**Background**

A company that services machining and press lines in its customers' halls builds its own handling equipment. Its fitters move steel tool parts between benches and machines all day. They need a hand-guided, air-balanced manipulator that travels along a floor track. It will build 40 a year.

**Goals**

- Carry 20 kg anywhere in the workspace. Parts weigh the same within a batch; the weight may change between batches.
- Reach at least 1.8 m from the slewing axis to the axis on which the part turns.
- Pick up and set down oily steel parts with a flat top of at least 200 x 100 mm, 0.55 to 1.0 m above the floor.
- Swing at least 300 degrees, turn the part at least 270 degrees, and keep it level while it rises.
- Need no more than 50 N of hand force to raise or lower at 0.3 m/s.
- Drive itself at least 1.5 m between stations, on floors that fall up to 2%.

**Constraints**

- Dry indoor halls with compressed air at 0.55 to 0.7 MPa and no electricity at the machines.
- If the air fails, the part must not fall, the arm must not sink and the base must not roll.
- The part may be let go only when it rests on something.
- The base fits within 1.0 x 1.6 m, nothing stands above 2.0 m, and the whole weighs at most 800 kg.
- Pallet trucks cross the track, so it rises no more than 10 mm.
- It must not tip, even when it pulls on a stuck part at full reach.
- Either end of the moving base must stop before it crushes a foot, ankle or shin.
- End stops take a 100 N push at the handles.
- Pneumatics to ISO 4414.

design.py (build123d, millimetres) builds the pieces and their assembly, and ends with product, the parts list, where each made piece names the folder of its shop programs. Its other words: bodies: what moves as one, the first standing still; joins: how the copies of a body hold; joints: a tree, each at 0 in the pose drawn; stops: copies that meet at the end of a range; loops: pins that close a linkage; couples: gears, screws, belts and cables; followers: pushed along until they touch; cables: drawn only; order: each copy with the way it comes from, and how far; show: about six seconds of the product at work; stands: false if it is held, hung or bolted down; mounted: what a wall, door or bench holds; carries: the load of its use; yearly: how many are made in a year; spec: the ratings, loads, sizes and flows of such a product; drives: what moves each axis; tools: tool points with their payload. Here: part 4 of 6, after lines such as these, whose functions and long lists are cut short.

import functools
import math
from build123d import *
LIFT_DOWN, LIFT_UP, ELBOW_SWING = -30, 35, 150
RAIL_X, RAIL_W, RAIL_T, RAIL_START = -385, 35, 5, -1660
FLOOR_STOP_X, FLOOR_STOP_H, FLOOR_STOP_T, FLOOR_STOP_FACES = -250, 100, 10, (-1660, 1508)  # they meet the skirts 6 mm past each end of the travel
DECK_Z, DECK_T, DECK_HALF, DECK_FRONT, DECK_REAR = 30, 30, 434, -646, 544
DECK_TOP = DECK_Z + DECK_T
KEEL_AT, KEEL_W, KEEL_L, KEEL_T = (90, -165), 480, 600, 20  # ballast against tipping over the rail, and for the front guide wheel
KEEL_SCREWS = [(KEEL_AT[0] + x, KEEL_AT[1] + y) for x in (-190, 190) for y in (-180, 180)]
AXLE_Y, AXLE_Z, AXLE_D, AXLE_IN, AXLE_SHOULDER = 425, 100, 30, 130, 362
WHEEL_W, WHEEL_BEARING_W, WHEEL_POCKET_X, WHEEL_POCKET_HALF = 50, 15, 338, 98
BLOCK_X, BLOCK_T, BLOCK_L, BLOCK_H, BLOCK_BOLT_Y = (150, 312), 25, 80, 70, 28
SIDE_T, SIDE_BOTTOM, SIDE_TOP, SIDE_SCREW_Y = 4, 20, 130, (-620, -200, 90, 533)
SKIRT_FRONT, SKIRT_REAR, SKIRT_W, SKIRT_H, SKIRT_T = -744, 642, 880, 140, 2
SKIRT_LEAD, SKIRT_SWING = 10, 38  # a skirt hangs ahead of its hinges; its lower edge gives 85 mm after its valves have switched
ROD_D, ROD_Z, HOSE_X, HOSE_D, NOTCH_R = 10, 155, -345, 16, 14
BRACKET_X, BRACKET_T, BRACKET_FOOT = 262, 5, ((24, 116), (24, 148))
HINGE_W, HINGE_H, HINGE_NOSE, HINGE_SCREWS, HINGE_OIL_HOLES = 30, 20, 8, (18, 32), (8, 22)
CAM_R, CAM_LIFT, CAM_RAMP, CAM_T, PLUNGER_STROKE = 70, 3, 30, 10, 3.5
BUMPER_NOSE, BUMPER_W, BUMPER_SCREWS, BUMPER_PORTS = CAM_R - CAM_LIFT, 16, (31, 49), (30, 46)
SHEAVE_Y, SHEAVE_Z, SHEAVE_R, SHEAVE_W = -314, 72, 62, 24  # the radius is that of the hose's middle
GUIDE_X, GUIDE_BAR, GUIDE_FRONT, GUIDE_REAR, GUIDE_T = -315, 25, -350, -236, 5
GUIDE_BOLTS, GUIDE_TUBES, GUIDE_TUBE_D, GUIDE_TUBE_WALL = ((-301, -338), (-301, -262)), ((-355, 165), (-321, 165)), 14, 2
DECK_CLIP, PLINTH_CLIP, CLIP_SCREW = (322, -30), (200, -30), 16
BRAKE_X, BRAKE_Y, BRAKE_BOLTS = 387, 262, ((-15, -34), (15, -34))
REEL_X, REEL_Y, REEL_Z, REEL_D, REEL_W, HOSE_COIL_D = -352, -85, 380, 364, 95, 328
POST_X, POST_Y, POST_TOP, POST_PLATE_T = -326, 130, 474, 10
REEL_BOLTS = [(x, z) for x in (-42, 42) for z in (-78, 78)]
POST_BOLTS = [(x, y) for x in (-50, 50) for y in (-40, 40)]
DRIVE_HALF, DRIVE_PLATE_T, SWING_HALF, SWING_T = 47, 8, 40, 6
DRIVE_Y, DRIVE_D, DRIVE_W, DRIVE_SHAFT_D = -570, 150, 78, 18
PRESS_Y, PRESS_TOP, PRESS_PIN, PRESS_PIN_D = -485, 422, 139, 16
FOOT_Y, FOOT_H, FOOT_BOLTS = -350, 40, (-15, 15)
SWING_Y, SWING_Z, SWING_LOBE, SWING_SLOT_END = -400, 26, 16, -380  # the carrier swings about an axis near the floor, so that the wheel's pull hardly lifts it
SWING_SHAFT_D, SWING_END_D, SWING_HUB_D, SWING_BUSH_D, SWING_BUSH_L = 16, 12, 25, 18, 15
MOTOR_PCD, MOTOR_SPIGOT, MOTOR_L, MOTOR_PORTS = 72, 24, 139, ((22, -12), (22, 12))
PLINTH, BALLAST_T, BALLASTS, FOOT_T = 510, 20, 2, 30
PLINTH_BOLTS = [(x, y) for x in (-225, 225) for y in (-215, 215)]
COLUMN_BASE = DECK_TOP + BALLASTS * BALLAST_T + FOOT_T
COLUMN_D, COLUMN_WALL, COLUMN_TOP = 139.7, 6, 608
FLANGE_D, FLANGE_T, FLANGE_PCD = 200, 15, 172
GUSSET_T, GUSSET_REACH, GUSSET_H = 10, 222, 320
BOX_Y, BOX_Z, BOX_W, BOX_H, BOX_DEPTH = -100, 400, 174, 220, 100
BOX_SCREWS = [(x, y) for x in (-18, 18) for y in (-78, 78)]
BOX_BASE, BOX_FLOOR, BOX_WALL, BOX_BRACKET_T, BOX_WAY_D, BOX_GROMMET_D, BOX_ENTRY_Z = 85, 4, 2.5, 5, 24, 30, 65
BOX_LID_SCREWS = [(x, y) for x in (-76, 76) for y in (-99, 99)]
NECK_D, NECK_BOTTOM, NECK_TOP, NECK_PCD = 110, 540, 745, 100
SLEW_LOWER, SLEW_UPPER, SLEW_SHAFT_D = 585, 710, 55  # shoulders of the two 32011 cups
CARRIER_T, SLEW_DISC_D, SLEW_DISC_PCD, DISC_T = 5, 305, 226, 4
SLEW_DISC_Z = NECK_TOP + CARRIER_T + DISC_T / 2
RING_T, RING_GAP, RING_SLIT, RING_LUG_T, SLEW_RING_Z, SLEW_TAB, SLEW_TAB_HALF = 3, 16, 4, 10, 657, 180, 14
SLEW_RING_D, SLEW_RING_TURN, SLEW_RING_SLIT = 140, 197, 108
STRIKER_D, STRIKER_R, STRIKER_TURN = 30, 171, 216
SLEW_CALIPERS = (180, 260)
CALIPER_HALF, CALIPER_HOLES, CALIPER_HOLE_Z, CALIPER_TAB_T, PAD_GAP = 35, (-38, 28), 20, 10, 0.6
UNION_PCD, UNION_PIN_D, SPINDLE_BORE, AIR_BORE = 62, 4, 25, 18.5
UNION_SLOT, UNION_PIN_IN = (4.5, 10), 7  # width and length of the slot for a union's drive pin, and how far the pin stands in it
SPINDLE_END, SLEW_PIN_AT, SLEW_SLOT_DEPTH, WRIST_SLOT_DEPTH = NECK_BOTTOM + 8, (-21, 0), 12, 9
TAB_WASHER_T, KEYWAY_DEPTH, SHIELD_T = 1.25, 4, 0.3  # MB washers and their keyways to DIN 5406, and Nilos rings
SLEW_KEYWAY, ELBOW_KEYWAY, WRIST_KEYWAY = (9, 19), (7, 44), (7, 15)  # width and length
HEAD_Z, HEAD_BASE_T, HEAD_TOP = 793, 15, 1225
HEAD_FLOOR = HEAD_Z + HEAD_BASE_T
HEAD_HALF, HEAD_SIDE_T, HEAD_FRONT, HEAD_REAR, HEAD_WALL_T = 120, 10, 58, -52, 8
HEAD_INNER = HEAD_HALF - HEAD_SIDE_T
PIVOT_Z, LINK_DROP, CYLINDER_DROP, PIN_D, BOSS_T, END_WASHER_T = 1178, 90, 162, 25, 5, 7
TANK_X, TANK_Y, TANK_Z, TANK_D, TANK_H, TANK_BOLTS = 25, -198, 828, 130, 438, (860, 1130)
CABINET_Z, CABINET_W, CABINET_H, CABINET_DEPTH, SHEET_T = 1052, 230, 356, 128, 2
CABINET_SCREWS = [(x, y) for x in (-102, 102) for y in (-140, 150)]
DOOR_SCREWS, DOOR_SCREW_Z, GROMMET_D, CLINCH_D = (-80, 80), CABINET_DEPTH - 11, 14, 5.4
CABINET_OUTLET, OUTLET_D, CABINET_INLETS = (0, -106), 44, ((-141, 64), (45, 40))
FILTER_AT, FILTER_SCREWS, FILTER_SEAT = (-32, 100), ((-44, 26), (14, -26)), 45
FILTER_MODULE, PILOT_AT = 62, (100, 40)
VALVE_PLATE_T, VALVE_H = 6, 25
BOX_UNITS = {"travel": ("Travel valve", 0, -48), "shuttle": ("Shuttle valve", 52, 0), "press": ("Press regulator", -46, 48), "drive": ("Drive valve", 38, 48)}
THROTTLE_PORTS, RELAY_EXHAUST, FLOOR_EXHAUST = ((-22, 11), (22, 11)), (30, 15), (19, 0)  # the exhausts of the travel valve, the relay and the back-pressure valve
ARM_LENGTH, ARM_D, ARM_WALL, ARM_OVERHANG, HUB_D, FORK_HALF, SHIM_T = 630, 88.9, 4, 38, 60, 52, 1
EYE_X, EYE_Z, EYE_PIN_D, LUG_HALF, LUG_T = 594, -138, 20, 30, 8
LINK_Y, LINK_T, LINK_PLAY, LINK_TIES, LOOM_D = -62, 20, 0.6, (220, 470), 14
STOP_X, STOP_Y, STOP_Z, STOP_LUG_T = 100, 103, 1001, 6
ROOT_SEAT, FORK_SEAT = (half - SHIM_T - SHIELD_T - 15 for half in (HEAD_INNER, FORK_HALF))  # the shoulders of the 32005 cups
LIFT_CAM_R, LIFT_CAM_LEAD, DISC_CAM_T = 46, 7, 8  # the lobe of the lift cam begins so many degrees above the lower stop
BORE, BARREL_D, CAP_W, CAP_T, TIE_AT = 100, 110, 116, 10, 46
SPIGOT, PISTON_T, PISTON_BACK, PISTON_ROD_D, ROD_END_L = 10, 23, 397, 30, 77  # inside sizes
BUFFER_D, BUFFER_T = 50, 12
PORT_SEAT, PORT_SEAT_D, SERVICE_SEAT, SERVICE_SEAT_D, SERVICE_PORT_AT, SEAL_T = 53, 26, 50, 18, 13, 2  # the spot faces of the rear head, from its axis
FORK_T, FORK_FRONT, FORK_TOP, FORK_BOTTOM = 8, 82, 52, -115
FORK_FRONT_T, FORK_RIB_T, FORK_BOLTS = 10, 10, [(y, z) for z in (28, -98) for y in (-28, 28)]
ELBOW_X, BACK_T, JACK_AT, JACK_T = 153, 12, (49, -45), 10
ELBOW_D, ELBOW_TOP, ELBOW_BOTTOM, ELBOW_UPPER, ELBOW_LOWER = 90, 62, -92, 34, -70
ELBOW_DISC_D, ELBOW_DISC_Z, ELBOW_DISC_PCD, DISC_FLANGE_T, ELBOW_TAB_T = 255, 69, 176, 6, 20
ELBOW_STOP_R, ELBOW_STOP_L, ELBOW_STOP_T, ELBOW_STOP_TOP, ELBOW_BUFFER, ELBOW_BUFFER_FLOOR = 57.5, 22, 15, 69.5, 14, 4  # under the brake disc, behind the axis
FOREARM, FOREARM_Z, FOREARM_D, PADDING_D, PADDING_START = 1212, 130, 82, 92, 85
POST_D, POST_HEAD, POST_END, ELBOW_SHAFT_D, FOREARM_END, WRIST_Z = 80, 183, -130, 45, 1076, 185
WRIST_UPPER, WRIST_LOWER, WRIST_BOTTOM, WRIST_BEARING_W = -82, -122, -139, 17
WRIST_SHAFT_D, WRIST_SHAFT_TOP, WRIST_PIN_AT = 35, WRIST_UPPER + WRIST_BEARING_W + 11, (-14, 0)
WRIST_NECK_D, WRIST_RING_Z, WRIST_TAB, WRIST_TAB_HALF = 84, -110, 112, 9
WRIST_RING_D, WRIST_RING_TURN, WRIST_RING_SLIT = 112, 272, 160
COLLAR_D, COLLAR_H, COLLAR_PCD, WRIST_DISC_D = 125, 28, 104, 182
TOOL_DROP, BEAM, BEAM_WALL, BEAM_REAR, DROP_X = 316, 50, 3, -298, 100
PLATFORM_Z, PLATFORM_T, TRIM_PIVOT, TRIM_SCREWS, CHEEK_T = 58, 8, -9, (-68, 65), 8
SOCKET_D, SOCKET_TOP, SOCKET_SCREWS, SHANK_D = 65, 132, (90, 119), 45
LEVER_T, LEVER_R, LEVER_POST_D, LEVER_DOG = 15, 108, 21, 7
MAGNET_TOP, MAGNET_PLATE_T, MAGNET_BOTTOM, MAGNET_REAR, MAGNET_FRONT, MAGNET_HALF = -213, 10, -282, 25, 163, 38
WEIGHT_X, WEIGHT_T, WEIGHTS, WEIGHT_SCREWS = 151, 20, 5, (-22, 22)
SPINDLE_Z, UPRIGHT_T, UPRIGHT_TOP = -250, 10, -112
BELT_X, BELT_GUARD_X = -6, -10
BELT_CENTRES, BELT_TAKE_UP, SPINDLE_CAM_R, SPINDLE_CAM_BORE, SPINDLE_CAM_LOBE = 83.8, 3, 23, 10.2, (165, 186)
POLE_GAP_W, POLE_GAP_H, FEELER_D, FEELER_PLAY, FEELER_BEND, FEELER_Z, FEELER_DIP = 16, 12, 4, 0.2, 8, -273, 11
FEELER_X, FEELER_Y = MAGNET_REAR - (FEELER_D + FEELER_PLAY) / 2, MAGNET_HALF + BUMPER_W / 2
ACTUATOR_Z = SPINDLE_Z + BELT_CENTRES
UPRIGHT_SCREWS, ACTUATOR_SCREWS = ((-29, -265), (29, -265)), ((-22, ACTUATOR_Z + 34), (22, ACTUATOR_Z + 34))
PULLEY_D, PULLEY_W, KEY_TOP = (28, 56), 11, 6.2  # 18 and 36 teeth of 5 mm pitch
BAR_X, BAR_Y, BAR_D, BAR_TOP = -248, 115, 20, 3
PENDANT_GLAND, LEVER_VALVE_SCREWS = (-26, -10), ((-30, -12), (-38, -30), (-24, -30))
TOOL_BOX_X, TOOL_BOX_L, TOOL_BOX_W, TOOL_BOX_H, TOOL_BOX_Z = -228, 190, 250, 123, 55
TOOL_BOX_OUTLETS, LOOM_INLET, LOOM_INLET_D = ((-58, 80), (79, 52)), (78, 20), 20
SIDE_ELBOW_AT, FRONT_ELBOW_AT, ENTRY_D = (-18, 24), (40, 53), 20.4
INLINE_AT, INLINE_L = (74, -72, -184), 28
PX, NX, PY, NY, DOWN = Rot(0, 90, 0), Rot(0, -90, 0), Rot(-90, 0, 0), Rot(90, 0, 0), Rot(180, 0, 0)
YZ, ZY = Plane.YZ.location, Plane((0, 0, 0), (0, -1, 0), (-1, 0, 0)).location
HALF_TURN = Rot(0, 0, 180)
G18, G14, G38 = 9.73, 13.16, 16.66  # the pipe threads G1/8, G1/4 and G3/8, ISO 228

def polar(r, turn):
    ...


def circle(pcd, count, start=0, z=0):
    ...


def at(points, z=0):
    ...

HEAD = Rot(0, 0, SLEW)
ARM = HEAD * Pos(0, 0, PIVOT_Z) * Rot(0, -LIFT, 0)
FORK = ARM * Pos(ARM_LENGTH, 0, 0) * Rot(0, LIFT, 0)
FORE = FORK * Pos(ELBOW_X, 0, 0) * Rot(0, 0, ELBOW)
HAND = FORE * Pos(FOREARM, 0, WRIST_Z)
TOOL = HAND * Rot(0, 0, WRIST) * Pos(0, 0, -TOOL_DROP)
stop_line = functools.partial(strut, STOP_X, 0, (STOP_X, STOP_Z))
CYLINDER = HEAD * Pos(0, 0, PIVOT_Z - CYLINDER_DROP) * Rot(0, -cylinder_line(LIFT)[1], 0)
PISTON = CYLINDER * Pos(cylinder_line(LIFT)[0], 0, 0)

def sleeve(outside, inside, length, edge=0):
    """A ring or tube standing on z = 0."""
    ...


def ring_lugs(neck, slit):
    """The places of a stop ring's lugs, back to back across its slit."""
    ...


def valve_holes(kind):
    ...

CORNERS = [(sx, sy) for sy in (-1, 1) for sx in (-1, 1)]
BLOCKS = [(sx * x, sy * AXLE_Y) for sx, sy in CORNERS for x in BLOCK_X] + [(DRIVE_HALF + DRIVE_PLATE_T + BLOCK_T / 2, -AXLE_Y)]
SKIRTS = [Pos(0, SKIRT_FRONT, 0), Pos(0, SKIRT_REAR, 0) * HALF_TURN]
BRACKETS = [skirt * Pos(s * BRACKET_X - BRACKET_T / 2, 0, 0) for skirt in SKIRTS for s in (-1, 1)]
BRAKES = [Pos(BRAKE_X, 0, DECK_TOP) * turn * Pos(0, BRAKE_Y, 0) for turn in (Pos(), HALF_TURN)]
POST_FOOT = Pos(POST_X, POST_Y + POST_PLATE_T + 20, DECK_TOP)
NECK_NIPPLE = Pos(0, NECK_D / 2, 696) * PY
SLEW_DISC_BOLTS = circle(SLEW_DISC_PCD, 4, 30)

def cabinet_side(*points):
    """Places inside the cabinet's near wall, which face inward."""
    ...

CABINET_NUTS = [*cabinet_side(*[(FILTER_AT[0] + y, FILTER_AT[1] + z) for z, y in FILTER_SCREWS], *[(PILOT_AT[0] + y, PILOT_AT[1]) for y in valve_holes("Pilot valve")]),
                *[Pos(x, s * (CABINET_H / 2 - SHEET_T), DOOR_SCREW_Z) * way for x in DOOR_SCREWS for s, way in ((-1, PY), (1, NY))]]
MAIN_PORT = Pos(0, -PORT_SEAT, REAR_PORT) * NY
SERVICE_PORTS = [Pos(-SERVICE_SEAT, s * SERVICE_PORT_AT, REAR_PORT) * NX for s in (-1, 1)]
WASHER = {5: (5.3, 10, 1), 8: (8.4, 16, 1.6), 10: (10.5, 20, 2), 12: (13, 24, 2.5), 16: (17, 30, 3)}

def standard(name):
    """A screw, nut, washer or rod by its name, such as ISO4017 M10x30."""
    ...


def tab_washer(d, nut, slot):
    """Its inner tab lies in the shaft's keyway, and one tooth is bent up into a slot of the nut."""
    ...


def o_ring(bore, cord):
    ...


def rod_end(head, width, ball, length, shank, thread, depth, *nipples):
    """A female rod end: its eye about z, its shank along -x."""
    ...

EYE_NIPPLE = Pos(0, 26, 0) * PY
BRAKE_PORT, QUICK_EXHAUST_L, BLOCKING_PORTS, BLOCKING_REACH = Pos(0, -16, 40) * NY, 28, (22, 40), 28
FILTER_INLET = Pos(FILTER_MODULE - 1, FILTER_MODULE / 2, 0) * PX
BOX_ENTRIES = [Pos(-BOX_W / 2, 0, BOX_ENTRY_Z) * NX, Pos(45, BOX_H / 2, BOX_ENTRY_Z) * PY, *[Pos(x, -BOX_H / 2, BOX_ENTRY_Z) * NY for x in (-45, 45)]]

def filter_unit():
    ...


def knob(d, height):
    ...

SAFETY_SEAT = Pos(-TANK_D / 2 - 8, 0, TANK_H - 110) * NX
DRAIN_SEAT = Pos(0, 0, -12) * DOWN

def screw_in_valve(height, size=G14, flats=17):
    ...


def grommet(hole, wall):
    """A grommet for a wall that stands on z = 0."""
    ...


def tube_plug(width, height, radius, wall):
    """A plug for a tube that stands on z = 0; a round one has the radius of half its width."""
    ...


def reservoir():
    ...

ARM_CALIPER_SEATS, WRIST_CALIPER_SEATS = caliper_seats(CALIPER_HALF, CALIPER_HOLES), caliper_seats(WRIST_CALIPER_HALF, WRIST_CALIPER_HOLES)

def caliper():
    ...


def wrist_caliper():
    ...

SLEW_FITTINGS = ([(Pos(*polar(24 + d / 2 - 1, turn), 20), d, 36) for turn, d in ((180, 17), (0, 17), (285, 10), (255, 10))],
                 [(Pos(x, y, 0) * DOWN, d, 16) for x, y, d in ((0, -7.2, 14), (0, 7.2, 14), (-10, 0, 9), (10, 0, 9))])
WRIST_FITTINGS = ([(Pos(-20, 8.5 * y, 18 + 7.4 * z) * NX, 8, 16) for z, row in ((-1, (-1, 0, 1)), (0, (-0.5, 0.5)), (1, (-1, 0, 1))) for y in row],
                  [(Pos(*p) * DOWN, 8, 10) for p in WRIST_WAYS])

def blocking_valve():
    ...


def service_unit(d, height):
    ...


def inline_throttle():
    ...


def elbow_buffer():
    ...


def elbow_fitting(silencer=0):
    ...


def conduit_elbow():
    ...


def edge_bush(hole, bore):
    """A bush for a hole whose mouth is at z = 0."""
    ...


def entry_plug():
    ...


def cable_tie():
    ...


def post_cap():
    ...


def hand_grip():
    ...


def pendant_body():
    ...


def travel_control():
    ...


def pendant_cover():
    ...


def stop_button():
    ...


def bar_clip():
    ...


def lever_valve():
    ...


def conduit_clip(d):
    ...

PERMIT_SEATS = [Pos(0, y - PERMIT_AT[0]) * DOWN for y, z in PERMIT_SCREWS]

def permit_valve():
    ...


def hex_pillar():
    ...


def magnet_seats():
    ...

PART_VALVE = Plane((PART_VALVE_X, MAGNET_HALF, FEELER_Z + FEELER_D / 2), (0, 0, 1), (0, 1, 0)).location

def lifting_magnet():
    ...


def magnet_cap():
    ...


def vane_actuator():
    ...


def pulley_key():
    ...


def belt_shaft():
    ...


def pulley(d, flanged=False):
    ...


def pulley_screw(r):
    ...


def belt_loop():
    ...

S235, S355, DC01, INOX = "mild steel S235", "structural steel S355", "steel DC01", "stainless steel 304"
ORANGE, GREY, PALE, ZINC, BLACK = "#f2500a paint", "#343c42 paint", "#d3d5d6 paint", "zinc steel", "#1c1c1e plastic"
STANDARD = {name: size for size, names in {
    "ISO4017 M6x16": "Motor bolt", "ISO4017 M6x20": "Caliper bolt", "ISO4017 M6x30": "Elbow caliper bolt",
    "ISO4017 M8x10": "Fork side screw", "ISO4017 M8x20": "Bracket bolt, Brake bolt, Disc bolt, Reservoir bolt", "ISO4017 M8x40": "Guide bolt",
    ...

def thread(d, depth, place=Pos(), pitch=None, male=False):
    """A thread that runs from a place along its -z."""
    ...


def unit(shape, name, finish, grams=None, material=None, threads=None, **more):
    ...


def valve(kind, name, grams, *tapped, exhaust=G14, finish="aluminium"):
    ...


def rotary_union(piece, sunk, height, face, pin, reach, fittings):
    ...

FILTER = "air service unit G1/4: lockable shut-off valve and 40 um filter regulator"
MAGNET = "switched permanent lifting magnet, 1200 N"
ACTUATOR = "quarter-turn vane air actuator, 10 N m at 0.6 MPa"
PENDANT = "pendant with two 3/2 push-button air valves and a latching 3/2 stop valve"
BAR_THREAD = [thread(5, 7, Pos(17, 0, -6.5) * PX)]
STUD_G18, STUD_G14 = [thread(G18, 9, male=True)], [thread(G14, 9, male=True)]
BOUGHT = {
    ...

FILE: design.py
    "Slew tab washer": unit(lambda: tab_washer(55, 75, SLEW_KEYWAY[0]), "tab washer MB11, DIN 5406", "steel", 22),
    "Elbow tab washer": unit(lambda: tab_washer(45, 65, ELBOW_KEYWAY[0]), "tab washer MB9, DIN 5406", "steel", 15),
    "Wrist tab washer": unit(lambda: tab_washer(35, 52, WRIST_KEYWAY[0]), "tab washer MB7, DIN 5406", "steel", 11),
    **rotary_union("Slew union", 0, 60, 12, SLEW_PIN_AT, 1 + UNION_PIN_IN, SLEW_FITTINGS),
    **rotary_union("Wrist union", 43, 30, 50, WRIST_PIN_AT, 14 + UNION_PIN_IN, WRIST_FITTINGS),
    "Brake caliper": unit(caliper, "air disc brake caliper, 63 bore, 1870 N clamp at 0.6 MPa", "aluminium", 800, threads=[thread(6, 11, seat) for seat in ARM_CALIPER_SEATS]),
    "Wrist caliper": unit(wrist_caliper, "air disc brake caliper, 32 bore, 480 N clamp at 0.6 MPa", "aluminium", 420, threads=[thread(6, 18, seat) for seat in WRIST_CALIPER_SEATS]),
    "Reservoir": unit(reservoir, "certified air receiver 5 l, 1.1 MPa", ORANGE, 4200, S235,
                      [thread(8, 14, Pos(0, -HEAD_HALF - TANK_Y, z - TANK_Z) * PY) for z in TANK_BOLTS] + [thread(G14, 11, seat) for seat in (SAFETY_SEAT, DRAIN_SEAT)]),
    "Safety valve": unit(lambda: screw_in_valve(32), "safety relief valve G1/4, set to 1.0 MPa", "brass", 45, threads=STUD_G14),
    "Drain valve": unit(lambda: screw_in_valve(26), "hand drain valve G1/4", "chrome", 35, threads=STUD_G14),
    **valve("Check valve", "non-return air valve G1/4", 110),
    **valve("Dump valve", "3/2 air-piloted valve G1/4, normally closed", 190),
    **valve("Brake valve", "3/2 air-piloted valve G1/8, normally open", 140),
    **valve("Precision regulator", "precision air regulator G1/8, 0.01 to 0.8 MPa", 300),
    **valve("Selector valve", "3/2 air-piloted selector valve G1/8", 120),
    **valve("Flow relay", "1:1 high-flow relieving air relay G3/8", 620, *at([RELAY_EXHAUST], VALVE_H), exhaust=G38),
    **valve("Lift throttle", "needle throttle G1/4 with lock nut", 160),
    **valve("Lowering valve", "3/2 air-piloted valve G3/8, normally open, 1900 l/min", 330),
    **valve("Back-pressure valve", "adjustable air relief valve G1/8, locked at 0.28 MPa", 130, *at([FLOOR_EXHAUST], VALVE_H), exhaust=G18),
    "Exhaust throttle": unit(lambda: screw_in_valve(28, G38, 21), "exhaust throttle G3/8 with silencer and lock nut", "brass", 45, threads=[thread(G38, 9, male=True)]),
    "Lowering throttle": unit(lambda: screw_in_valve(22, G18, 14), "exhaust throttle G1/8 with silencer and lock nut", "brass", 15, threads=STUD_G18),
    **valve("Load sensing valve", "3/2 pressure-sensing air valve M5, open below 0.33 MPa at its pilot", 80),
    **valve("Ready valve", "3/2 pressure sequence air valve M5, opens above 0.52 MPa at its pilot and shuts below 0.49", 60, finish="#c8cacc plastic"),
    "Blocking valve": unit(blocking_valve, "screw-in 2/2 air-piloted blocking valve G3/8 for 12 mm tube, normally closed, 1500 l/min", "chrome", 150, threads=[thread(G38, 11, male=True)]),
    "Bleed valve": unit(lambda: service_unit(14, 26), "screw-in hand bleed valve G1/8 with 1 mm vent, soft seat", "brass", 25, threads=STUD_G18),
    "Cylinder gauge": unit(lambda: service_unit(23, 24), "pressure gauge 23, 0 to 1 MPa, back entry G1/8", "chrome", 20, threads=STUD_G18),
    "Port seal": unit(lambda: sleeve(23.8, 17.3, SEAL_T), "bonded seal G3/8, steel with NBR lip", ZINC, 3),
    "Service seal": unit(lambda: sleeve(15.9, 10.4, SEAL_T), "bonded seal G1/8, steel with NBR lip", ZINC, 2),
    **valve("Pilot valve", "3/2 pressure sequence air valve M5, open above 0.2 MPa at its pilot", 60, finish="#c8cacc plastic"),
    **valve("Grip valve", "5/2 air-piloted memory valve G1/8", 150),
    **valve("Logic valve", "3/2 air-piloted logic valve G1/8, normally open", 120),
    **valve("Timer valve", "3/2 on-delay air valve M5, set to 1 s", 110),
    "Permit valve": unit(permit_valve, "3/2 air-piloted valve M5, normally closed", "aluminium", 70, threads=[thread(4, 10, seat) for seat in PERMIT_SEATS]),
    "Actuator throttle": unit(inline_throttle, "in-line one-way throttle for 4 mm tube", BLACK, 12, "POM"),
    "Filter unit": unit(filter_unit, FILTER, "#c4c7cb plastic", 720, threads=[thread(G14, 11, FILTER_INLET)]),
    "Shut-off knob": unit(lambda: knob(46, 56), FILTER, "#2a7fd0 plastic", 30),
    "Regulator knob": unit(lambda: knob(46, 86), FILTER, "#34363a plastic", 50),
    "Lined bush": unit(lambda: sleeve(28, PIN_D + 0.04, 20), "PTFE-lined wrapped bush 25 x 28 x 20", "bronze", 18),
    "Stop rod end": unit(lambda: rod_end(32, 12, 22, 50, 19, 12, 24), "rod end M12 female, ISO 12240-4", ZINC, 85, threads=[thread(12, 24, Pos(-50, 0, 0) * NX)]),
    "Stop rod ball": unit(lambda: sleeve(22, 12.02, 16, 1), "rod end M12 female, ISO 12240-4", "steel", 25),
    "Piston rod end": unit(lambda: rod_end(52, 13, 31, ROD_END_L, 30, 20, 32, EYE_NIPPLE), "rod end M20 x 1.5 female, ISO 12240-4", ZINC, 300,
                           threads=[thread(20, 32, Pos(-ROD_END_L, 0, 0) * NX, 1.5), thread(6, 6, EYE_NIPPLE)]),
    "Piston rod ball": unit(lambda: sleeve(31, EYE_PIN_D, 16, 0.5), "rod end M20 x 1.5 female, ISO 12240-4", "steel", 50),
    "Head O-ring": unit(lambda: o_ring(95, 3), "ORING 95x3", "black rubber"),
    "Rod O-ring": unit(lambda: o_ring(18, 2), "ORING 18x2", "black rubber"),
    "Piston buffer": unit(lambda: sleeve(BUFFER_D + 0.3, 38, BUFFER_T), "polyurethane buffer ring 50 x 38 x 12, 90 Shore A", "#c9a552 plastic", 12, "TPU"),
    "Elbow buffer": unit(elbow_buffer, "polyurethane stop pad 22 x 14 x 14, counterbored for M4, 95 Shore A", "#c9a552 plastic", 5, "TPU"),
    "Piston seal": unit(lambda: sleeve(BORE + 0.6, 88, 7, 1), "low-friction piston lip seal 100 x 88 x 7", "black rubber", 14, "rubber NBR"),
    "Guide ring": unit(lambda: sleeve(BORE - 0.1, 96, 5.8), "split piston guide ring 100 x 96 x 6", "#6b5a45 plastic", 8, "PTFE", flexible=True),  # its split is left out
    "Rod bush": unit(lambda: sleeve(34, PISTON_ROD_D + 0.06, 40), "PTFE-lined wrapped bush 30 x 34 x 40", "bronze", 60),
    "Rod wiper": unit(lambda: sleeve(40, PISTON_ROD_D - 0.4, 7, 0.5), "rod wiper 30 x 40 x 7", "black rubber", 5, "rubber NBR"),
    "Port elbow": unit(elbow_fitting, "push-in elbow G1/4 with thread sealant, for 8 mm tube", "chrome", 35, threads=STUD_G14),
    "Breather": unit(lambda: elbow_fitting(38), "elbow G1/4 with silencer", "#e4e4e2 plastic", 40, threads=STUD_G14),
    "Post cap": unit(post_cap, "tube plug 60", "#e8480c plastic", 14, "LDPE"),
    "Padding": unit(lambda: sleeve(PADDING_D, FOREARM_D, FOREARM_END - PADDING_START - 8), "self-adhesive foam padding 5 mm", "#e8c814 plastic", 160, "foam"),
    "Grip": unit(hand_grip, "foam grip for 22 mm tube, 230 long", "#3a3b3d rubber", 30, "foam"),
    "Pendant": unit(pendant_body, PENDANT, BLACK, 220, threads=BAR_THREAD),
    "Pendant cover": unit(pendant_cover, PENDANT, "#d8d8d8 plastic", 160),
    "Stop button": unit(stop_button, PENDANT, "#d01818 plastic", 15),
    "Travel control": unit(travel_control, "hand control with a hold-to-run rocker air valve and a 3/2 enabling button", BLACK, 240, threads=BAR_THREAD),
    "Lever valve": unit(lever_valve, "5/2 hand lever air valve with detent", BLACK, 220, threads=BAR_THREAD + [thread(4, 10, Pos(-12, y, z) * PX) for y, z in LEVER_VALVE_SCREWS]),
    **{name: unit(functools.partial(grommet, hole, wall), f"open grommet for a {hole} mm hole in {wall} mm", "black rubber", 4, "rubber NBR")
       for name, hole, wall in (("Small grommet", GROMMET_D, SHEET_T), ("Cabinet grommet", OUTLET_D, SHEET_T), ("Box grommet", BOX_GROMMET_D, BOX_WALL),
                                ("Column grommet", BOX_WAY_D, BOX_FLOOR + BOX_BRACKET_T), ("Platform grommet", 24, PLATFORM_T), ("Loom grommet", LOOM_INLET_D, SHEET_T))},
    **{name: unit(functools.partial(edge_bush, hole, bore), f"push-in cable bush for a {hole} mm hole", BLACK, 2, "LDPE")
       for name, hole, bore in (("Column bush", BOX_WAY_D, 20), ("Spindle bush", SPINDLE_BORE, 21), ("Post bush", 22, 18))},
    "Tube tie": unit(cable_tie, "cable tie 4.8 x 200", BLACK, 1, "PA6", flexible=True),
    "Bar plug": unit(lambda: tube_plug(BAR_D, BAR_D, BAR_D / 2, 2), "tube plug 20", "#e8480c plastic", 2, "LDPE"),
    "Beam plug": unit(lambda: tube_plug(BEAM, BEAM, 2 * BEAM_WALL, BEAM_WALL), "tube plug 50 x 50", BLACK, 10, "LDPE"),
    "Post plug": unit(lambda: tube_plug(60, 40, 6, 3), "tube plug 60 x 40", BLACK, 10, "LDPE"),
    "Conduit elbow": unit(conduit_elbow, "conduit elbow M20 x 1.5", BLACK, 22, "PA6", [thread(20, 14, pitch=1.5, male=True)]),
    "Conduit clip": unit(lambda: conduit_clip(16), "conduit clip 16", BLACK, 8, "PA6"),
    "Deck clip": unit(lambda: conduit_clip(12), "conduit clip 12", BLACK, 8, "PA6"),
    "Bar clip": unit(bar_clip, "twin clip 20 and 16", BLACK, 8, "PA6"),
    "Entry plug": unit(entry_plug, "snap-in blanking plug for an M20 entry", "#e8480c plastic", 3, "LDPE"),
    "Lid pillar": unit(hex_pillar, "hexagon spacer M5 x 121", "aluminium", 26, threads=[thread(5, 12, Pos(0, 0, TOOL_BOX_H - SHEET_T)), thread(5, 12, DOWN)]),
    "Magnet": unit(lifting_magnet, MAGNET, "#2b2926 paint", 5000, threads=[thread(*seat) for seat in magnet_seats()]),
    "Magnet cap": unit(magnet_cap, "end cap of the " + MAGNET, "#f5c800 plastic", 70),
    "Magnet spindle": unit(belt_shaft, MAGNET, "steel", 40),
    "Vane actuator": unit(vane_actuator, ACTUATOR, "#d8c02c paint", 650, threads=[thread(5, 12, Pos(y, z - ACTUATOR_Z) * DOWN) for y, z in ACTUATOR_SCREWS]),
    "Actuator shaft": unit(belt_shaft, ACTUATOR, "steel", 40),
    "Pulley key": unit(pulley_key, "parallel key DIN 6885 A, 3 x 3 x 10", "steel", 0.7),
    "Magnet pulley": unit(lambda: pulley(PULLEY_D[0], flanged=True), "timing pulley 18-5M with two flanges, keyed bore 10", "aluminium", 16, threads=[thread(4, 7.5, pulley_screw(PULLEY_D[0] / 2))]),
    "Actuator pulley": unit(lambda: pulley(PULLEY_D[1]), "timing pulley 36-5M, keyed bore 10", "aluminium", 70, threads=[thread(4, 21.5, pulley_screw(PULLEY_D[1] / 2))]),
    "Timing belt": unit(belt_loop, "timing belt 305-5M-9", "black rubber", 10, "rubber CR"),
}
PLANNED_THREADS = {"Stop post": [thread(10, LEVER_T, male=True)], "Stop lever": [thread(10, LEVER_T, Pos(LEVER_R, 0, LEVER_T))]}

COPIES, BODIES = {}, {}


def folder(name):
    return name.lower().replace(" ", "_")


@functools.cache
def solid(name):
    if name in STANDARD:
        return standard(STANDARD[name])
    return BOUGHT[name][0]() if name in BOUGHT else globals()["make_" + folder(name)]()


def fit(body, name, *places):
    """Copies of a piece at those places, entered under the body that carries them."""
    for place in places:
        COPIES.setdefault(name, []).append(place)
        BODIES.setdefault(body, []).append(f"{name}-{len(COPIES[name])}")
    return [place * solid(name) for place in places]


def on(frame, *places):
    """Places given in a frame; a bare point stands for a shift."""
    return [frame * (p if isinstance(p, Location) else Pos(*p)) for p in places]


def both(y, x=0, z=0):
    """The two places at -y and +y that face outward."""
    return [Pos(x, -y, z) * NY, Pos(x, y, z) * PY]


def raised(places, z):
    return [p * Pos(0, 0, z) for p in places]


def valves(plate, units, kind):
    """The places of the valves of one kind on a plate."""
    return [plate * Pos(x, y) for other, x, y in units.values() if other == kind]


def valve_screws(plate, units):
    return [plate * Pos(x + s, y, VALVE_H) for kind, x, y in units.values() for s in valve_holes(kind)]


WHEELS = [Pos(sx * AXLE_SHOULDER, sy * AXLE_Y, AXLE_Z) * (PX if sx > 0 else NX) for sx, sy in CORNERS]
WHEEL_BODIES = ["front rail wheel", "front floor wheel", "rear rail wheel", "rear floor wheel"]
WHEEL_SEATS = (0, WHEEL_W - WHEEL_BEARING_W)
BLOCK_TOP = DECK_TOP + BLOCK_H
HINGES = [skirt * Pos(s * (BRACKET_X + (BRACKET_T + HINGE_W) / 2), 0, ROD_Z) for skirt in SKIRTS for s in (-1, 1)]
BUMPER_X = BRACKET_X - (BRACKET_T + BUMPER_W) / 2
BUMPER_VALVES = [skirt * Pos(s * BUMPER_X - BUMPER_W / 2, BUMPER_NOSE, ROD_Z) * YZ for skirt in SKIRTS for s in (-1, 1)]
PLUNGERS = {f"plunger {k}": v * Pos(0, 0, BUMPER_W / 2) * PX for k, v in enumerate(BUMPER_VALVES, 1)}
CAMS = [Pos(s * BUMPER_X - CAM_T / 2, 0, ROD_Z) * YZ for s in (-1, 1)]
SHEAVE = Pos(GUIDE_X, SHEAVE_Y, SHEAVE_Z) * NX
DECK_CLIPS = [Plane((*place, z), (0, -1, 0), (1, 0, 0)).location for place, z in ((PLINTH_CLIP, COLUMN_BASE), (DECK_CLIP, DECK_TOP))]
DRIVE = Pos(0, DRIVE_Y, DRIVE_D / 2)
SWING = Pos(0, SWING_Y, SWING_Z)
MOTOR_FACE = DRIVE * Pos(-SWING_HALF - SWING_T, 0, 0) * NX
PRESS_EYE = Pos(0, PRESS_Y, PRESS_TOP)
REEL_HUB = Pos(REEL_X, REEL_Y, REEL_Z)
REEL_SEATS = [Pos(POST_X + x, POST_Y - 4, REEL_Z + z) * NY for x, z in REEL_BOLTS]
COLUMN_BOX = Pos(0, BOX_Y, BOX_Z) * NY
BOX_PLATE = COLUMN_BOX * Pos(0, 0, BOX_FLOOR + VALVE_PLATE_T)
SLEW_RING = Pos(0, 0, SLEW_RING_Z) * Rot(0, 0, SLEW_RING_TURN)
SLEW_LUGS = on(SLEW_RING, *ring_lugs(NECK_D, SLEW_RING_SLIT))
SLEW_BRAKES = [HEAD * Rot(0, 0, turn) * Pos(SLEW_DISC_D / 2, 0, SLEW_DISC_Z) for turn in SLEW_CALIPERS]
SLEW_SEATS = [Pos(0, 0, SLEW_UPPER), Pos(0, 0, SLEW_LOWER) * DOWN]
SLEW_UNION = Pos(0, 0, NECK_BOTTOM - CARRIER_T) * DOWN
CYLINDER_PIN_Z, LINK_PIN_Z = PIVOT_Z - CYLINDER_DROP, PIVOT_Z - LINK_DROP
CABINET = HEAD * Pos(HEAD_REAR - HEAD_WALL_T, 0, CABINET_Z) * ZY
CABINET_PLATE = CABINET * Pos(0, 0, SHEET_T + VALVE_PLATE_T)
CABINET_SIDE = HEAD * Pos(HEAD_REAR - HEAD_WALL_T, CABINET_W / 2, CABINET_Z)
FILTER_UNIT = CABINET_SIDE * Pos(-FILTER_AT[1], 0, FILTER_AT[0])
PILOT_VALVE = CABINET_SIDE * Pos(-PILOT_AT[1], 0, PILOT_AT[0]) * PY * Rot(0, 0, 90)
ARM_SEATS = on(ARM, *both(ROOT_SEAT), *both(FORK_SEAT, ARM_LENGTH))
HEAD_PIN_ENDS = on(HEAD, *both(HEAD_HALF + BOSS_T, 0, PIVOT_Z), *both(HEAD_HALF, 0, CYLINDER_PIN_Z), both(HEAD_HALF, 0, LINK_PIN_Z)[0], Pos(0, LINK_Y + LINK_PLAY, LINK_PIN_Z) * PY)
FORK_PIN_ENDS = on(FORK, *both(FORK_HALF + FORK_T), Pos(0, LINK_Y - LINK_T - LINK_PLAY, -LINK_DROP) * NY)
FORK_SEATS = [FORK * Pos(FORK_FRONT - FORK_FRONT_T, y, z) * NX for y, z in FORK_BOLTS]
STOP_NUT = PIN_D / 2 - stop_line(LIFT_DOWN)[0]  # this pair ends the drop; the pair at the rod's end is parked, and is run up under a low ceiling

STOP_SEAT = ARM * Pos(STOP_X, STOP_Y - 8 - WASHER[12][2], 0) * PY
BARREL = CYLINDER * YZ
ROD = PISTON * YZ
CYLINDER_PORT = BARREL * MAIN_PORT * Pos(0, 0, SEAL_T) * HALF_TURN
SERVICE_UNITS = raised(on(BARREL, *SERVICE_PORTS), SEAL_T)
LIFT_CAM = ARM * Pos(0, HEAD_INNER - (BUMPER_W + DISC_CAM_T) / 2, 0) * PY
LIFT_VALVE = HEAD * Plane((0, HEAD_INNER - BUMPER_W, PIVOT_Z - LIFT_CAM_R), (0, 0, -1), (0, 1, 0)).location
LIFT_PLUNGER = LIFT_VALVE * Pos(CAM_LIFT, 0, BUMPER_W / 2) * PX
ELBOW_AXIS = FORK * Pos(ELBOW_X, 0, 0)
ELBOW_SEATS = on(ELBOW_AXIS, Pos(0, 0, ELBOW_UPPER), Pos(0, 0, ELBOW_LOWER) * DOWN)
ELBOW_RIM = ELBOW_AXIS * Rot(0, 0, -90) * Pos(ELBOW_DISC_D / 2, 0, 0)
ELBOW_CONE_BACK = FORE * Pos(0, 0, ELBOW_LOWER - 20) * DOWN
ELBOW_BUFFERS = on(ELBOW_AXIS, *both(ELBOW_STOP_T / 2, -ELBOW_STOP_R, ELBOW_STOP_TOP - ELBOW_BUFFER / 2))
DISC_FLANGE = FORE * Pos(0, 0, ELBOW_DISC_Z + DISC_T / 2)
JACKS = on(FORK, *both(FORK_HALF + FORK_T, *JACK_AT))
WRIST_RING = HAND * Pos(0, 0, WRIST_RING_Z) * Rot(0, 0, WRIST_RING_TURN)
WRIST_LUGS = on(WRIST_RING, *ring_lugs(WRIST_NECK_D, WRIST_RING_SLIT))
WRIST_SEATS = on(HAND, Pos(0, 0, WRIST_UPPER), Pos(0, 0, WRIST_LOWER) * DOWN)
WRIST_SHAFT = TOOL * Pos(0, 0, TOOL_DROP)
WRIST_BRAKE = TOOL * Rot(0, 0, 90) * Pos(WRIST_DISC_D / 2, 0, TOOL_DROP + WRIST_BOTTOM - DISC_T / 2) * DOWN
LEVER = TOOL * Pos(0, 0, SOCKET_TOP) * Rot(0, 0, -90)
PLATFORM_TOP = PLATFORM_Z + PLATFORM_T
TOOL_BOX = TOOL * Pos(TOOL_BOX_X, 0, TOOL_BOX_Z)
TOOL_PLATE = TOOL_BOX * Pos(0, 0, SHEET_T + VALVE_PLATE_T)
CONDUIT_ELBOWS = on(TOOL_BOX, Pos(SIDE_ELBOW_AT[0], -TOOL_BOX_W / 2, SIDE_ELBOW_AT[1]) * NY * Rot(0, 0, -90), Pos(TOOL_BOX_L / 2, *FRONT_ELBOW_AT) * PX)
CONTROLS = on(TOOL, (BAR_X, -BAR_Y, -90), (BAR_X, BAR_Y, -130), (BAR_X, BAR_Y, -42))
DROP = TOOL * Pos(DROP_X, 0, 0)
WEIGHT_SEATS = [TOOL * Pos(WEIGHT_X, y, MAGNET_TOP + MAGNET_PLATE_T + WEIGHTS * WEIGHT_T) for y in WEIGHT_SCREWS]
UPRIGHT = TOOL * Pos(MAGNET_REAR - UPRIGHT_T, 0, 0) * YZ
BELT_PLANE = TOOL * Pos(BELT_X, 0, 0) * YZ
SPINDLE_CAM = BELT_PLANE * Pos(0, SPINDLE_Z, PULLEY_W)
SPINDLE_VALVE = UPRIGHT * Pos(SPINDLE_CAM_R, SPINDLE_Z, -BUMPER_W)
SPINDLE_PLUNGER = SPINDLE_VALVE * Pos(0, 0, BUMPER_W / 2) * PX
FEELER = TOOL * Pos(FEELER_X, 0, FEELER_Z)
INLINE_THROTTLE = TOOL * Pos(*INLINE_AT) * NX
PART_PLUNGER = TOOL * PART_VALVE * Pos(0, 0, BUMPER_W / 2) * PX

if __name__ == "__main__":
    assembly = Compound(children=[
        *fit("rail", "Rail", Pos(RAIL_X, RAIL_START, 0)),  # Rail
        *fit("rail", "Floor stop", *[Pos(FLOOR_STOP_X, y, 0) * turn for y, turn in zip(FLOOR_STOP_FACES, (Pos(), HALF_TURN))]),  # Floor stop
        *fit("trolley", "Deck", Pos(0, 0, DECK_Z)),  # Deck
        *fit("trolley", "Keel plate", Pos(0, 0, DECK_Z - KEEL_T)),  # Keel plate
        *fit("trolley", "Keel screw", *[p * DOWN for p in at(KEEL_SCREWS, DECK_Z - KEEL_T)]),  # Keel screw
        *fit("trolley", "Side member", Pos(-DECK_HALF - SIDE_T, 0, 0) * YZ, Pos(DECK_HALF, 0, 0) * YZ),  # Side member
        *fit("trolley", "Side screw", *[Pos(s * (DECK_HALF + SIDE_T), y, DECK_Z + DECK_T / 2) * way for s, way in ((-1, NX), (1, PX)) for y in SIDE_SCREW_Y]),  # Side screw
        *fit("trolley", "Axle block", *[Pos(x - BLOCK_T / 2, y, DECK_TOP) * YZ for x, y in BLOCKS]),  # Axle block
        *fit("trolley", "Block bolt", *[Pos(x, y + s * BLOCK_BOLT_Y, BLOCK_TOP) for x, y in BLOCKS for s in (-1, 1)]),  # Block bolt
        *fit("trolley", "Axle set bolt", *at(BLOCKS, AXLE_Z + AXLE_D / 2 + 35)),  # Axle set bolt
        *fit("trolley", "Axle lock nut", *at(BLOCKS, BLOCK_TOP)),  # Axle lock nut
        *fit("trolley", "Axle", *WHEELS),  # Axle
        *fit("trolley", "Wheel bearing inner", *[w * Pos(0, 0, z) for w in WHEELS for z in WHEEL_SEATS]),  # Wheel bearing inner
        *[copy for body, w in zip(WHEEL_BODIES, WHEELS) for copy in fit(body, "Wheel bearing outer", *[w * Pos(0, 0, z) for z in WHEEL_SEATS])],  # Wheel bearing outer
        *fit("trolley", "Wheel spacer", *raised(WHEELS, WHEEL_BEARING_W)),  # Wheel spacer
        *fit("trolley", "Pin washer", *raised(WHEELS, WHEEL_W)),  # Pin washer
        *fit("trolley", "Pin screw", *raised(WHEELS, WHEEL_W + END_WASHER_T)),  # Pin screw
        *fit("front rail wheel", "Rail wheel", WHEELS[0]),  # Rail wheel
        *fit("rear rail wheel", "Rail wheel", WHEELS[2]),  # Rail wheel
        *fit("front floor wheel", "Floor wheel", WHEELS[1]),  # Floor wheel
        *fit("front floor wheel", "Floor tyre", WHEELS[1]),  # Floor tyre
        *fit("rear floor wheel", "Floor wheel", WHEELS[3]),  # Floor wheel
        *fit("rear floor wheel", "Floor tyre", WHEELS[3]),  # Floor tyre
        *fit("trolley", "Wheel brake", *BRAKES),  # Wheel brake
        *fit("trolley", "Brake bolt", *[b * p for b in BRAKES for p in at(BRAKE_BOLTS, 5)]),  # Brake bolt
        *fit("trolley", "Quick exhaust", *[b * BRAKE_PORT for b in BRAKES]),  # Quick exhaust
        *fit("trolley", "Skirt bracket", *[b * YZ for b in BRACKETS]),  # Skirt bracket
        *fit("trolley", "Bracket bolt", *[b * p for b in BRACKETS for p in at(BRACKET_FOOT, DECK_TOP + BRACKET_T)]),  # Bracket bolt
        *fit("trolley", "Skirt hinge", *[h * Pos(-HINGE_W / 2, 0, 0) * YZ for h in HINGES]),  # Skirt hinge
        *fit("trolley", "Hinge screw", *[h * Pos(s * HINGE_W / 2, y, 0) * way for h, (s, way) in zip(HINGES, 2 * [(-1, NX), (1, PX)]) for y in HINGE_SCREWS]),  # Hinge screw
        *fit("trolley", "Bumper valve", *BUMPER_VALVES),  # Bumper valve
        *fit("trolley", "Bumper valve screw", *[v * Pos(x, 0, 0) * seat for v, seat in zip(BUMPER_VALVES, 2 * [Pos(0, 0, BUMPER_W), DOWN]) for x in BUMPER_SCREWS]),  # Bumper valve screw
        *[copy for body, place in PLUNGERS.items() for copy in fit(body, "Bumper plunger", place)],  # Bumper plunger
        *fit("front bumper", "Skirt", SKIRTS[0] * Pos(0, -SKIRT_LEAD, ROD_Z) * HALF_TURN * NY),  # Skirt
        *fit("rear bumper", "Skirt", SKIRTS[1] * Pos(0, -SKIRT_LEAD, ROD_Z) * HALF_TURN * NY),  # Skirt
        *fit("front bumper", "Skirt rod", SKIRTS[0] * Pos(-SKIRT_W / 2, 0, ROD_Z) * PX),  # Skirt rod
        *fit("rear bumper", "Skirt rod", SKIRTS[1] * Pos(-SKIRT_W / 2, 0, ROD_Z) * PX),  # Skirt rod
        *fit("front bumper", "Skirt cam", *on(SKIRTS[0], *CAMS)),  # Skirt cam
        *fit("rear bumper", "Skirt cam", *on(SKIRTS[1], *CAMS)),  # Skirt cam
        *fit("front bumper", "Hose sleeve", SKIRTS[0] * Pos(HOSE_X, SKIRT_T / 2 - SKIRT_LEAD, ROD_Z - ROD_D / 2 - SKIRT_H) * NY),  # Hose sleeve
        *fit("trolley", "Guide block", Pos(0, 0, DECK_TOP)),  # Guide block
        *fit("trolley", "Guide plate", Pos(0, GUIDE_REAR + GUIDE_T, 0) * NY),  # Guide plate
        *fit("trolley", "Guide tube", *[Pos(x, GUIDE_REAR, z) * NY for x, z in GUIDE_TUBES]),  # Guide tube
        *fit("trolley", "Guide bolt", *at(GUIDE_BOLTS, DECK_TOP + GUIDE_BAR)),  # Guide bolt
        *fit("trolley", "Sheave screw", SHEAVE),  # Sheave screw
        *fit("sheave", "Hose sheave", SHEAVE * Pos(0, 0, 0.5)),  # Hose sheave
        *fit("trolley", "Deck clip", *DECK_CLIPS),  # Deck clip
        *fit("trolley", "Clip screw", *[clip * Pos(CLIP_SCREW, -9, 0) * NY for clip in DECK_CLIPS]),  # Clip screw
        *fit("trolley", "Reel post foot", POST_FOOT),  # Reel post foot
        *fit("trolley", "Reel post", POST_FOOT * Pos(0, 0, POST_PLATE_T)),  # Reel post
        *fit("trolley", "Reel plate", Pos(POST_X, POST_Y + POST_PLATE_T, REEL_Z) * NY),  # Reel plate
        *fit("trolley", "Post plug", POST_FOOT * Pos(0, 0, POST_TOP - DECK_TOP) * DOWN),  # Post plug
        *fit("trolley", "Post bolt", *on(POST_FOOT, *at(POST_BOLTS, POST_PLATE_T))),  # Post bolt
        *fit("trolley", "Reel frame", REEL_HUB),  # Reel frame
        *fit("reel drum", "Reel drum", REEL_HUB * PX),  # Reel drum
        *fit("reel drum", "Reel hose", REEL_HUB * PX),  # Reel hose
        *fit("trolley", "Reel washer", *REEL_SEATS),  # Reel washer
        *fit("trolley", "Reel bolt", *raised(REEL_SEATS, WASHER[10][2])),  # Reel bolt
        *fit("trolley", "Drive foot", Pos(0, FOOT_Y, DECK_TOP)),  # Drive foot
        *fit("trolley", "Drive foot bolt", *[Pos(0, FOOT_Y + y, DECK_TOP + FOOT_H) for y in FOOT_BOLTS]),  # Drive foot bolt
        *fit("trolley", "Drive plate", Pos(-DRIVE_HALF - DRIVE_PLATE_T, 0, 0) * YZ, Pos(DRIVE_HALF, 0, 0) * YZ),  # Drive plate
        *fit("trolley", "Drive plate bolt", *[Pos(s * (DRIVE_HALF + DRIVE_PLATE_T), FOOT_Y + y, DECK_TOP + FOOT_H / 2) * way for s, way in ((-1, NX), (1, PX)) for y in FOOT_BOLTS]),  # Drive plate bolt
        *fit("trolley", "Tie bar", Pos(-DRIVE_HALF - DRIVE_PLATE_T - 4, -AXLE_Y, AXLE_Z) * PX),  # Tie bar
        *fit("trolley", "Swing shaft", SWING * PX),  # Swing shaft
        *fit("carrier", "Swing hub", SWING * Pos(-SWING_HALF, 0, 0) * PX),  # Swing hub
        *fit("carrier", "Swing bush", *[SWING * way * Pos(0, 0, SWING_HALF - SWING_BUSH_L) for way in (NX, PX)]),  # Swing bush
        *fit("carrier", "Swing arm", Pos(-SWING_HALF - SWING_T, 0, 0) * YZ, Pos(SWING_HALF, 0, 0) * YZ),  # Swing arm
        *fit("carrier", "Press pin", Pos(-SWING_HALF - SWING_T, PRESS_Y, PRESS_PIN) * PX),  # Press pin
        *fit("carrier", "Motor bush", DRIVE * Pos(SWING_HALF, 0, 0) * PX),  # Motor bush
        *fit("carrier", "Air motor", MOTOR_FACE),  # Air motor
        *fit("carrier", "Motor bolt", *on(MOTOR_FACE, *circle(MOTOR_PCD, 4, 45, 10))),  # Motor bolt
        *fit("carrier", "Port elbow", *on(MOTOR_FACE, *at(MOTOR_PORTS, MOTOR_L))),  # Port elbow
        *fit("friction wheel", "Air motor shaft", MOTOR_FACE),  # Air motor shaft
        *fit("friction wheel", "Friction wheel", DRIVE * Pos(DRIVE_W / 2, 0, 0) * NX),  # Friction wheel
        *fit("friction wheel", "Friction tyre", DRIVE * Pos(DRIVE_W / 2, 0, 0) * NX),  # Friction tyre
        *fit("press cylinder", "Press cylinder", PRESS_EYE),  # Press cylinder
        *fit("press rod", "Press cylinder rod", Pos(0, PRESS_Y, PRESS_PIN + 35)),  # Press cylinder rod
        *fit("trolley", "Press spacer", *on(PRESS_EYE, Pos(-DRIVE_HALF, 0, 0) * PX, Pos(DRIVE_HALF, 0, 0) * NX)),  # Press spacer
        *fit("trolley", "Press bolt", PRESS_EYE * Pos(DRIVE_HALF + DRIVE_PLATE_T, 0, 0) * PX),  # Press bolt
        *fit("trolley", "Press nut", PRESS_EYE * Pos(-DRIVE_HALF - DRIVE_PLATE_T, 0, 0) * NX),  # Press nut
        *fit("trolley", "Ballast plate", *[Pos(0, 0, DECK_TOP + k * BALLAST_T) for k in range(BALLASTS)]),  # Ballast plate
        *fit("trolley", "Column foot", Pos(0, 0, COLUMN_BASE - FOOT_T)),  # Column foot
        *fit("trolley", "Plinth washer", *at(PLINTH_BOLTS, COLUMN_BASE)),  # Plinth washer
        *fit("trolley", "Plinth bolt", *at(PLINTH_BOLTS, COLUMN_BASE + 3)),  # Plinth bolt
        *fit("trolley", "Column tube", Pos(0, 0, COLUMN_BASE)),  # Column tube
        *fit("trolley", "Column gusset", *[Rot(0, 0, 45 + 90 * k) * Pos(0, GUSSET_T / 2, COLUMN_BASE) * NY for k in range(4)]),  # Column gusset
        *fit("trolley", "Column flange", Pos(0, 0, COLUMN_TOP)),  # Column flange
        *fit("trolley", "Box bracket", COLUMN_BOX * Rot(0, 180, 0)),  # Box bracket
        *fit("trolley", "Column box", COLUMN_BOX),  # Column box
        *fit("trolley", "Column bush", Pos(0, -COLUMN_D / 2, BOX_Z) * NY),  # Column bush
        *fit("trolley", "Column grommet", COLUMN_BOX * Pos(0, 0, -BOX_BRACKET_T)),  # Column grommet
        *fit("trolley", "Box grommet", *raised(on(COLUMN_BOX, *BOX_ENTRIES), -BOX_WALL)),  # Box grommet
        *fit("trolley", "Column valve plate", COLUMN_BOX * Pos(0, 0, BOX_FLOOR)),  # Column valve plate
        *fit("trolley", "Column box screw", *on(BOX_PLATE, *BOX_SCREWS)),  # Column box screw
        *fit("trolley", "Travel valve", *valves(BOX_PLATE, BOX_UNITS, "Travel valve")),  # Travel valve
        *fit("trolley", "Shuttle valve", *valves(BOX_PLATE, BOX_UNITS, "Shuttle valve")),  # Shuttle valve
        *fit("trolley", "Press regulator", *valves(BOX_PLATE, BOX_UNITS, "Press regulator")),  # Press regulator
        *fit("trolley", "Drive valve", *valves(BOX_PLATE, BOX_UNITS, "Drive valve")),  # Drive valve
        *fit("trolley", "Travel throttle", *on(*valves(BOX_PLATE, BOX_UNITS, "Travel valve"), *at(THROTTLE_PORTS, VALVE_H))),  # Travel throttle
        *fit("trolley", "Valve screw", *valve_screws(BOX_PLATE, BOX_UNITS)),  # Valve screw
        *fit("trolley", "Column box lid", COLUMN_BOX * Pos(0, 0, BOX_DEPTH) * DOWN),  # Column box lid
        *fit("trolley", "Column lid screw", *on(COLUMN_BOX, *at(BOX_LID_SCREWS, BOX_DEPTH - 6))),  # Column lid screw
        *fit("trolley", "Slew neck", Pos()),  # Slew neck
        *fit("trolley", "Grease nipple", NECK_NIPPLE),  # Grease nipple
        *fit("trolley", "Neck flange", Pos(0, 0, COLUMN_TOP + FLANGE_T)),  # Neck flange
        *fit("trolley", "Flange bolt", *at(circle(FLANGE_PCD, 8), COLUMN_TOP + 2 * FLANGE_T)),  # Flange bolt
        *fit("trolley", "Flange nut", *[p * DOWN for p in at(circle(FLANGE_PCD, 8), COLUMN_TOP)]),  # Flange nut
        *fit("trolley", "Slew stop ring", SLEW_RING, SLEW_RING * Pos(0, 0, RING_T + RING_GAP)),  # Slew stop ring
        *fit("trolley", "Slew stop block", SLEW_RING * Pos(SLEW_TAB - 6, 0, RING_T)),  # Slew stop block
        *fit("trolley", "Ring lug", SLEW_LUGS[0]),  # Ring lug
        *fit("trolley", "Tapped ring lug", SLEW_LUGS[1]),  # Tapped ring lug
        *fit("trolley", "Ring screw", SLEW_LUGS[0] * Pos(0, 0, RING_LUG_T)),  # Ring screw
        *fit("trolley", "Slew bearing cup", *SLEW_SEATS),  # Slew bearing cup
        *fit("head", "Slew bearing cone", *SLEW_SEATS),  # Slew bearing cone
        *fit("trolley", "Slew seal", Pos(0, 0, NECK_TOP - 10)),  # Slew seal
        *fit("trolley", "Disc carrier", Pos(0, 0, NECK_TOP)),  # Disc carrier
        *fit("trolley", "Carrier screw", *at(circle(NECK_PCD, 6), NECK_TOP + CARRIER_T)),  # Carrier screw
        *fit("trolley", "Slew brake disc", Pos(0, 0, NECK_TOP + CARRIER_T)),  # Slew brake disc
        *fit("trolley", "Disc bolt", *at(SLEW_DISC_BOLTS, SLEW_DISC_Z + DISC_T / 2)),  # Disc bolt
        *fit("trolley", "Disc nut", *[p * DOWN for p in at(SLEW_DISC_BOLTS, NECK_TOP)]),  # Disc nut
        *fit("trolley", "Neck cap", Pos(0, 0, NECK_BOTTOM - CARRIER_T)),  # Neck cap
        *fit("trolley", "Neck cap screw", *on(SLEW_UNION, *circle(NECK_PCD, 3))),  # Neck cap screw
        *fit("trolley", "Slew union stator", SLEW_UNION),  # Slew union stator
        *fit("head", "Slew union rotor", HEAD * SLEW_UNION),  # Slew union rotor
        *fit("trolley", "Union screw", *on(SLEW_UNION, *circle(UNION_PCD, 4, 45, 6))),  # Union screw
        *fit("head", "Slew spindle", HEAD),  # Slew spindle
        *fit("head", "Spindle bush", Pos(0, 0, HEAD_FLOOR + 8)),  # Spindle bush
        *fit("head", "Slew tab washer", HEAD * SLEW_SEATS[1] * Pos(0, 0, 23)),  # Slew tab washer
        *fit("head", "Slew lock nut", HEAD * SLEW_SEATS[1] * Pos(0, 0, 23 + TAB_WASHER_T)),  # Slew lock nut
        *fit("head", "Head base", HEAD * Pos(0, 0, HEAD_Z)),  # Head base
        *fit("head", "Slew striker", HEAD * Pos(*polar(STRIKER_R, STRIKER_TURN), SLEW_RING_Z)),  # Slew striker
        *fit("head", "Slew caliper tab", *[b * Pos(0, -CALIPER_HALF, 0) * NY for b in SLEW_BRAKES]),  # Slew caliper tab
        *fit("head", "Brake caliper", *SLEW_BRAKES),  # Brake caliper
        *fit("head", "Caliper bolt", *[b * Pos(x, -CALIPER_HALF - CALIPER_TAB_T, CALIPER_HOLE_Z) * NY for b in SLEW_BRAKES for x in CALIPER_HOLES]),  # Caliper bolt
        *fit("head", "Head side", HEAD * Pos(0, HEAD_HALF, 0) * NY),  # Head side
        *fit("head", "Head far side", HEAD * Pos(0, -HEAD_INNER, 0) * NY),  # Head far side
        *fit("head", "Head front", HEAD * Pos(HEAD_FRONT, 0, 0) * YZ),  # Head front
        *fit("head", "Head rear", HEAD * Pos(HEAD_REAR - HEAD_WALL_T, 0, 0) * YZ),  # Head rear
        *fit("head", "Pivot boss", *on(HEAD, *both(HEAD_HALF, 0, PIVOT_Z))),  # Pivot boss
        *fit("head", "Pin boss", *[p * DOWN for p in on(HEAD, *both(HEAD_INNER, 0, CYLINDER_PIN_Z), both(HEAD_INNER, 0, LINK_PIN_Z)[0])]),  # Pin boss
        *fit("head", "Outer stop lug", HEAD * Pos(STOP_X, HEAD_HALF, STOP_Z) * NY),  # Outer stop lug
        *fit("head", "Inner stop lug", HEAD * Pos(STOP_X, 2 * STOP_Y - HEAD_HALF + STOP_LUG_T, STOP_Z) * NY),  # Inner stop lug
        *fit("head", "Root pin", HEAD * Pos(0, 0, PIVOT_Z) * PY),  # Root pin
        *fit("head", "Cam valve", LIFT_VALVE),  # Cam valve
        *fit("lift plunger", "Cam plunger", LIFT_PLUNGER),  # Cam plunger
        *fit("head", "Lift valve screw", *[LIFT_VALVE * Pos(x, 0, 0) * DOWN for x in BUMPER_SCREWS]),  # Lift valve screw
        *fit("head", "Cylinder pin", HEAD * Pos(0, 0, CYLINDER_PIN_Z) * PY),  # Cylinder pin
        *fit("head", "Link pin", HEAD * Pos(0, (LINK_Y + LINK_PLAY - HEAD_HALF) / 2, LINK_PIN_Z) * NY),  # Link pin
        *fit("head", "Pin washer", *HEAD_PIN_ENDS),  # Pin washer
        *fit("head", "Pin screw", *raised(HEAD_PIN_ENDS, END_WASHER_T)),  # Pin screw
        *fit("head", "Reservoir", HEAD * Pos(TANK_X, TANK_Y, TANK_Z)),  # Reservoir
        *fit("head", "Safety valve", HEAD * Pos(TANK_X, TANK_Y, TANK_Z) * SAFETY_SEAT),  # Safety valve
        *fit("head", "Drain valve", HEAD * Pos(TANK_X, TANK_Y, TANK_Z) * DRAIN_SEAT),  # Drain valve
        *fit("head", "Reservoir bolt", *[HEAD * Pos(TANK_X, -HEAD_INNER, z) * PY for z in TANK_BOLTS]),  # Reservoir bolt
        *fit("head", "Cabinet", CABINET),  # Cabinet
        *fit("head", "Cabinet grommet", CABINET * Pos(*CABINET_OUTLET)),  # Cabinet grommet
        *fit("head", "Small grommet", *raised(on(CABINET, *cabinet_side(*CABINET_INLETS)), -SHEET_T)),  # Small grommet
        *fit("head", "Cabinet nut", *on(CABINET, *CABINET_NUTS)),  # Cabinet nut
        *fit("head", "Cabinet valve plate", CABINET * Pos(0, 0, SHEET_T)),  # Cabinet valve plate
        *fit("head", "Cabinet screw", *on(CABINET_PLATE, *CABINET_SCREWS)),  # Cabinet screw
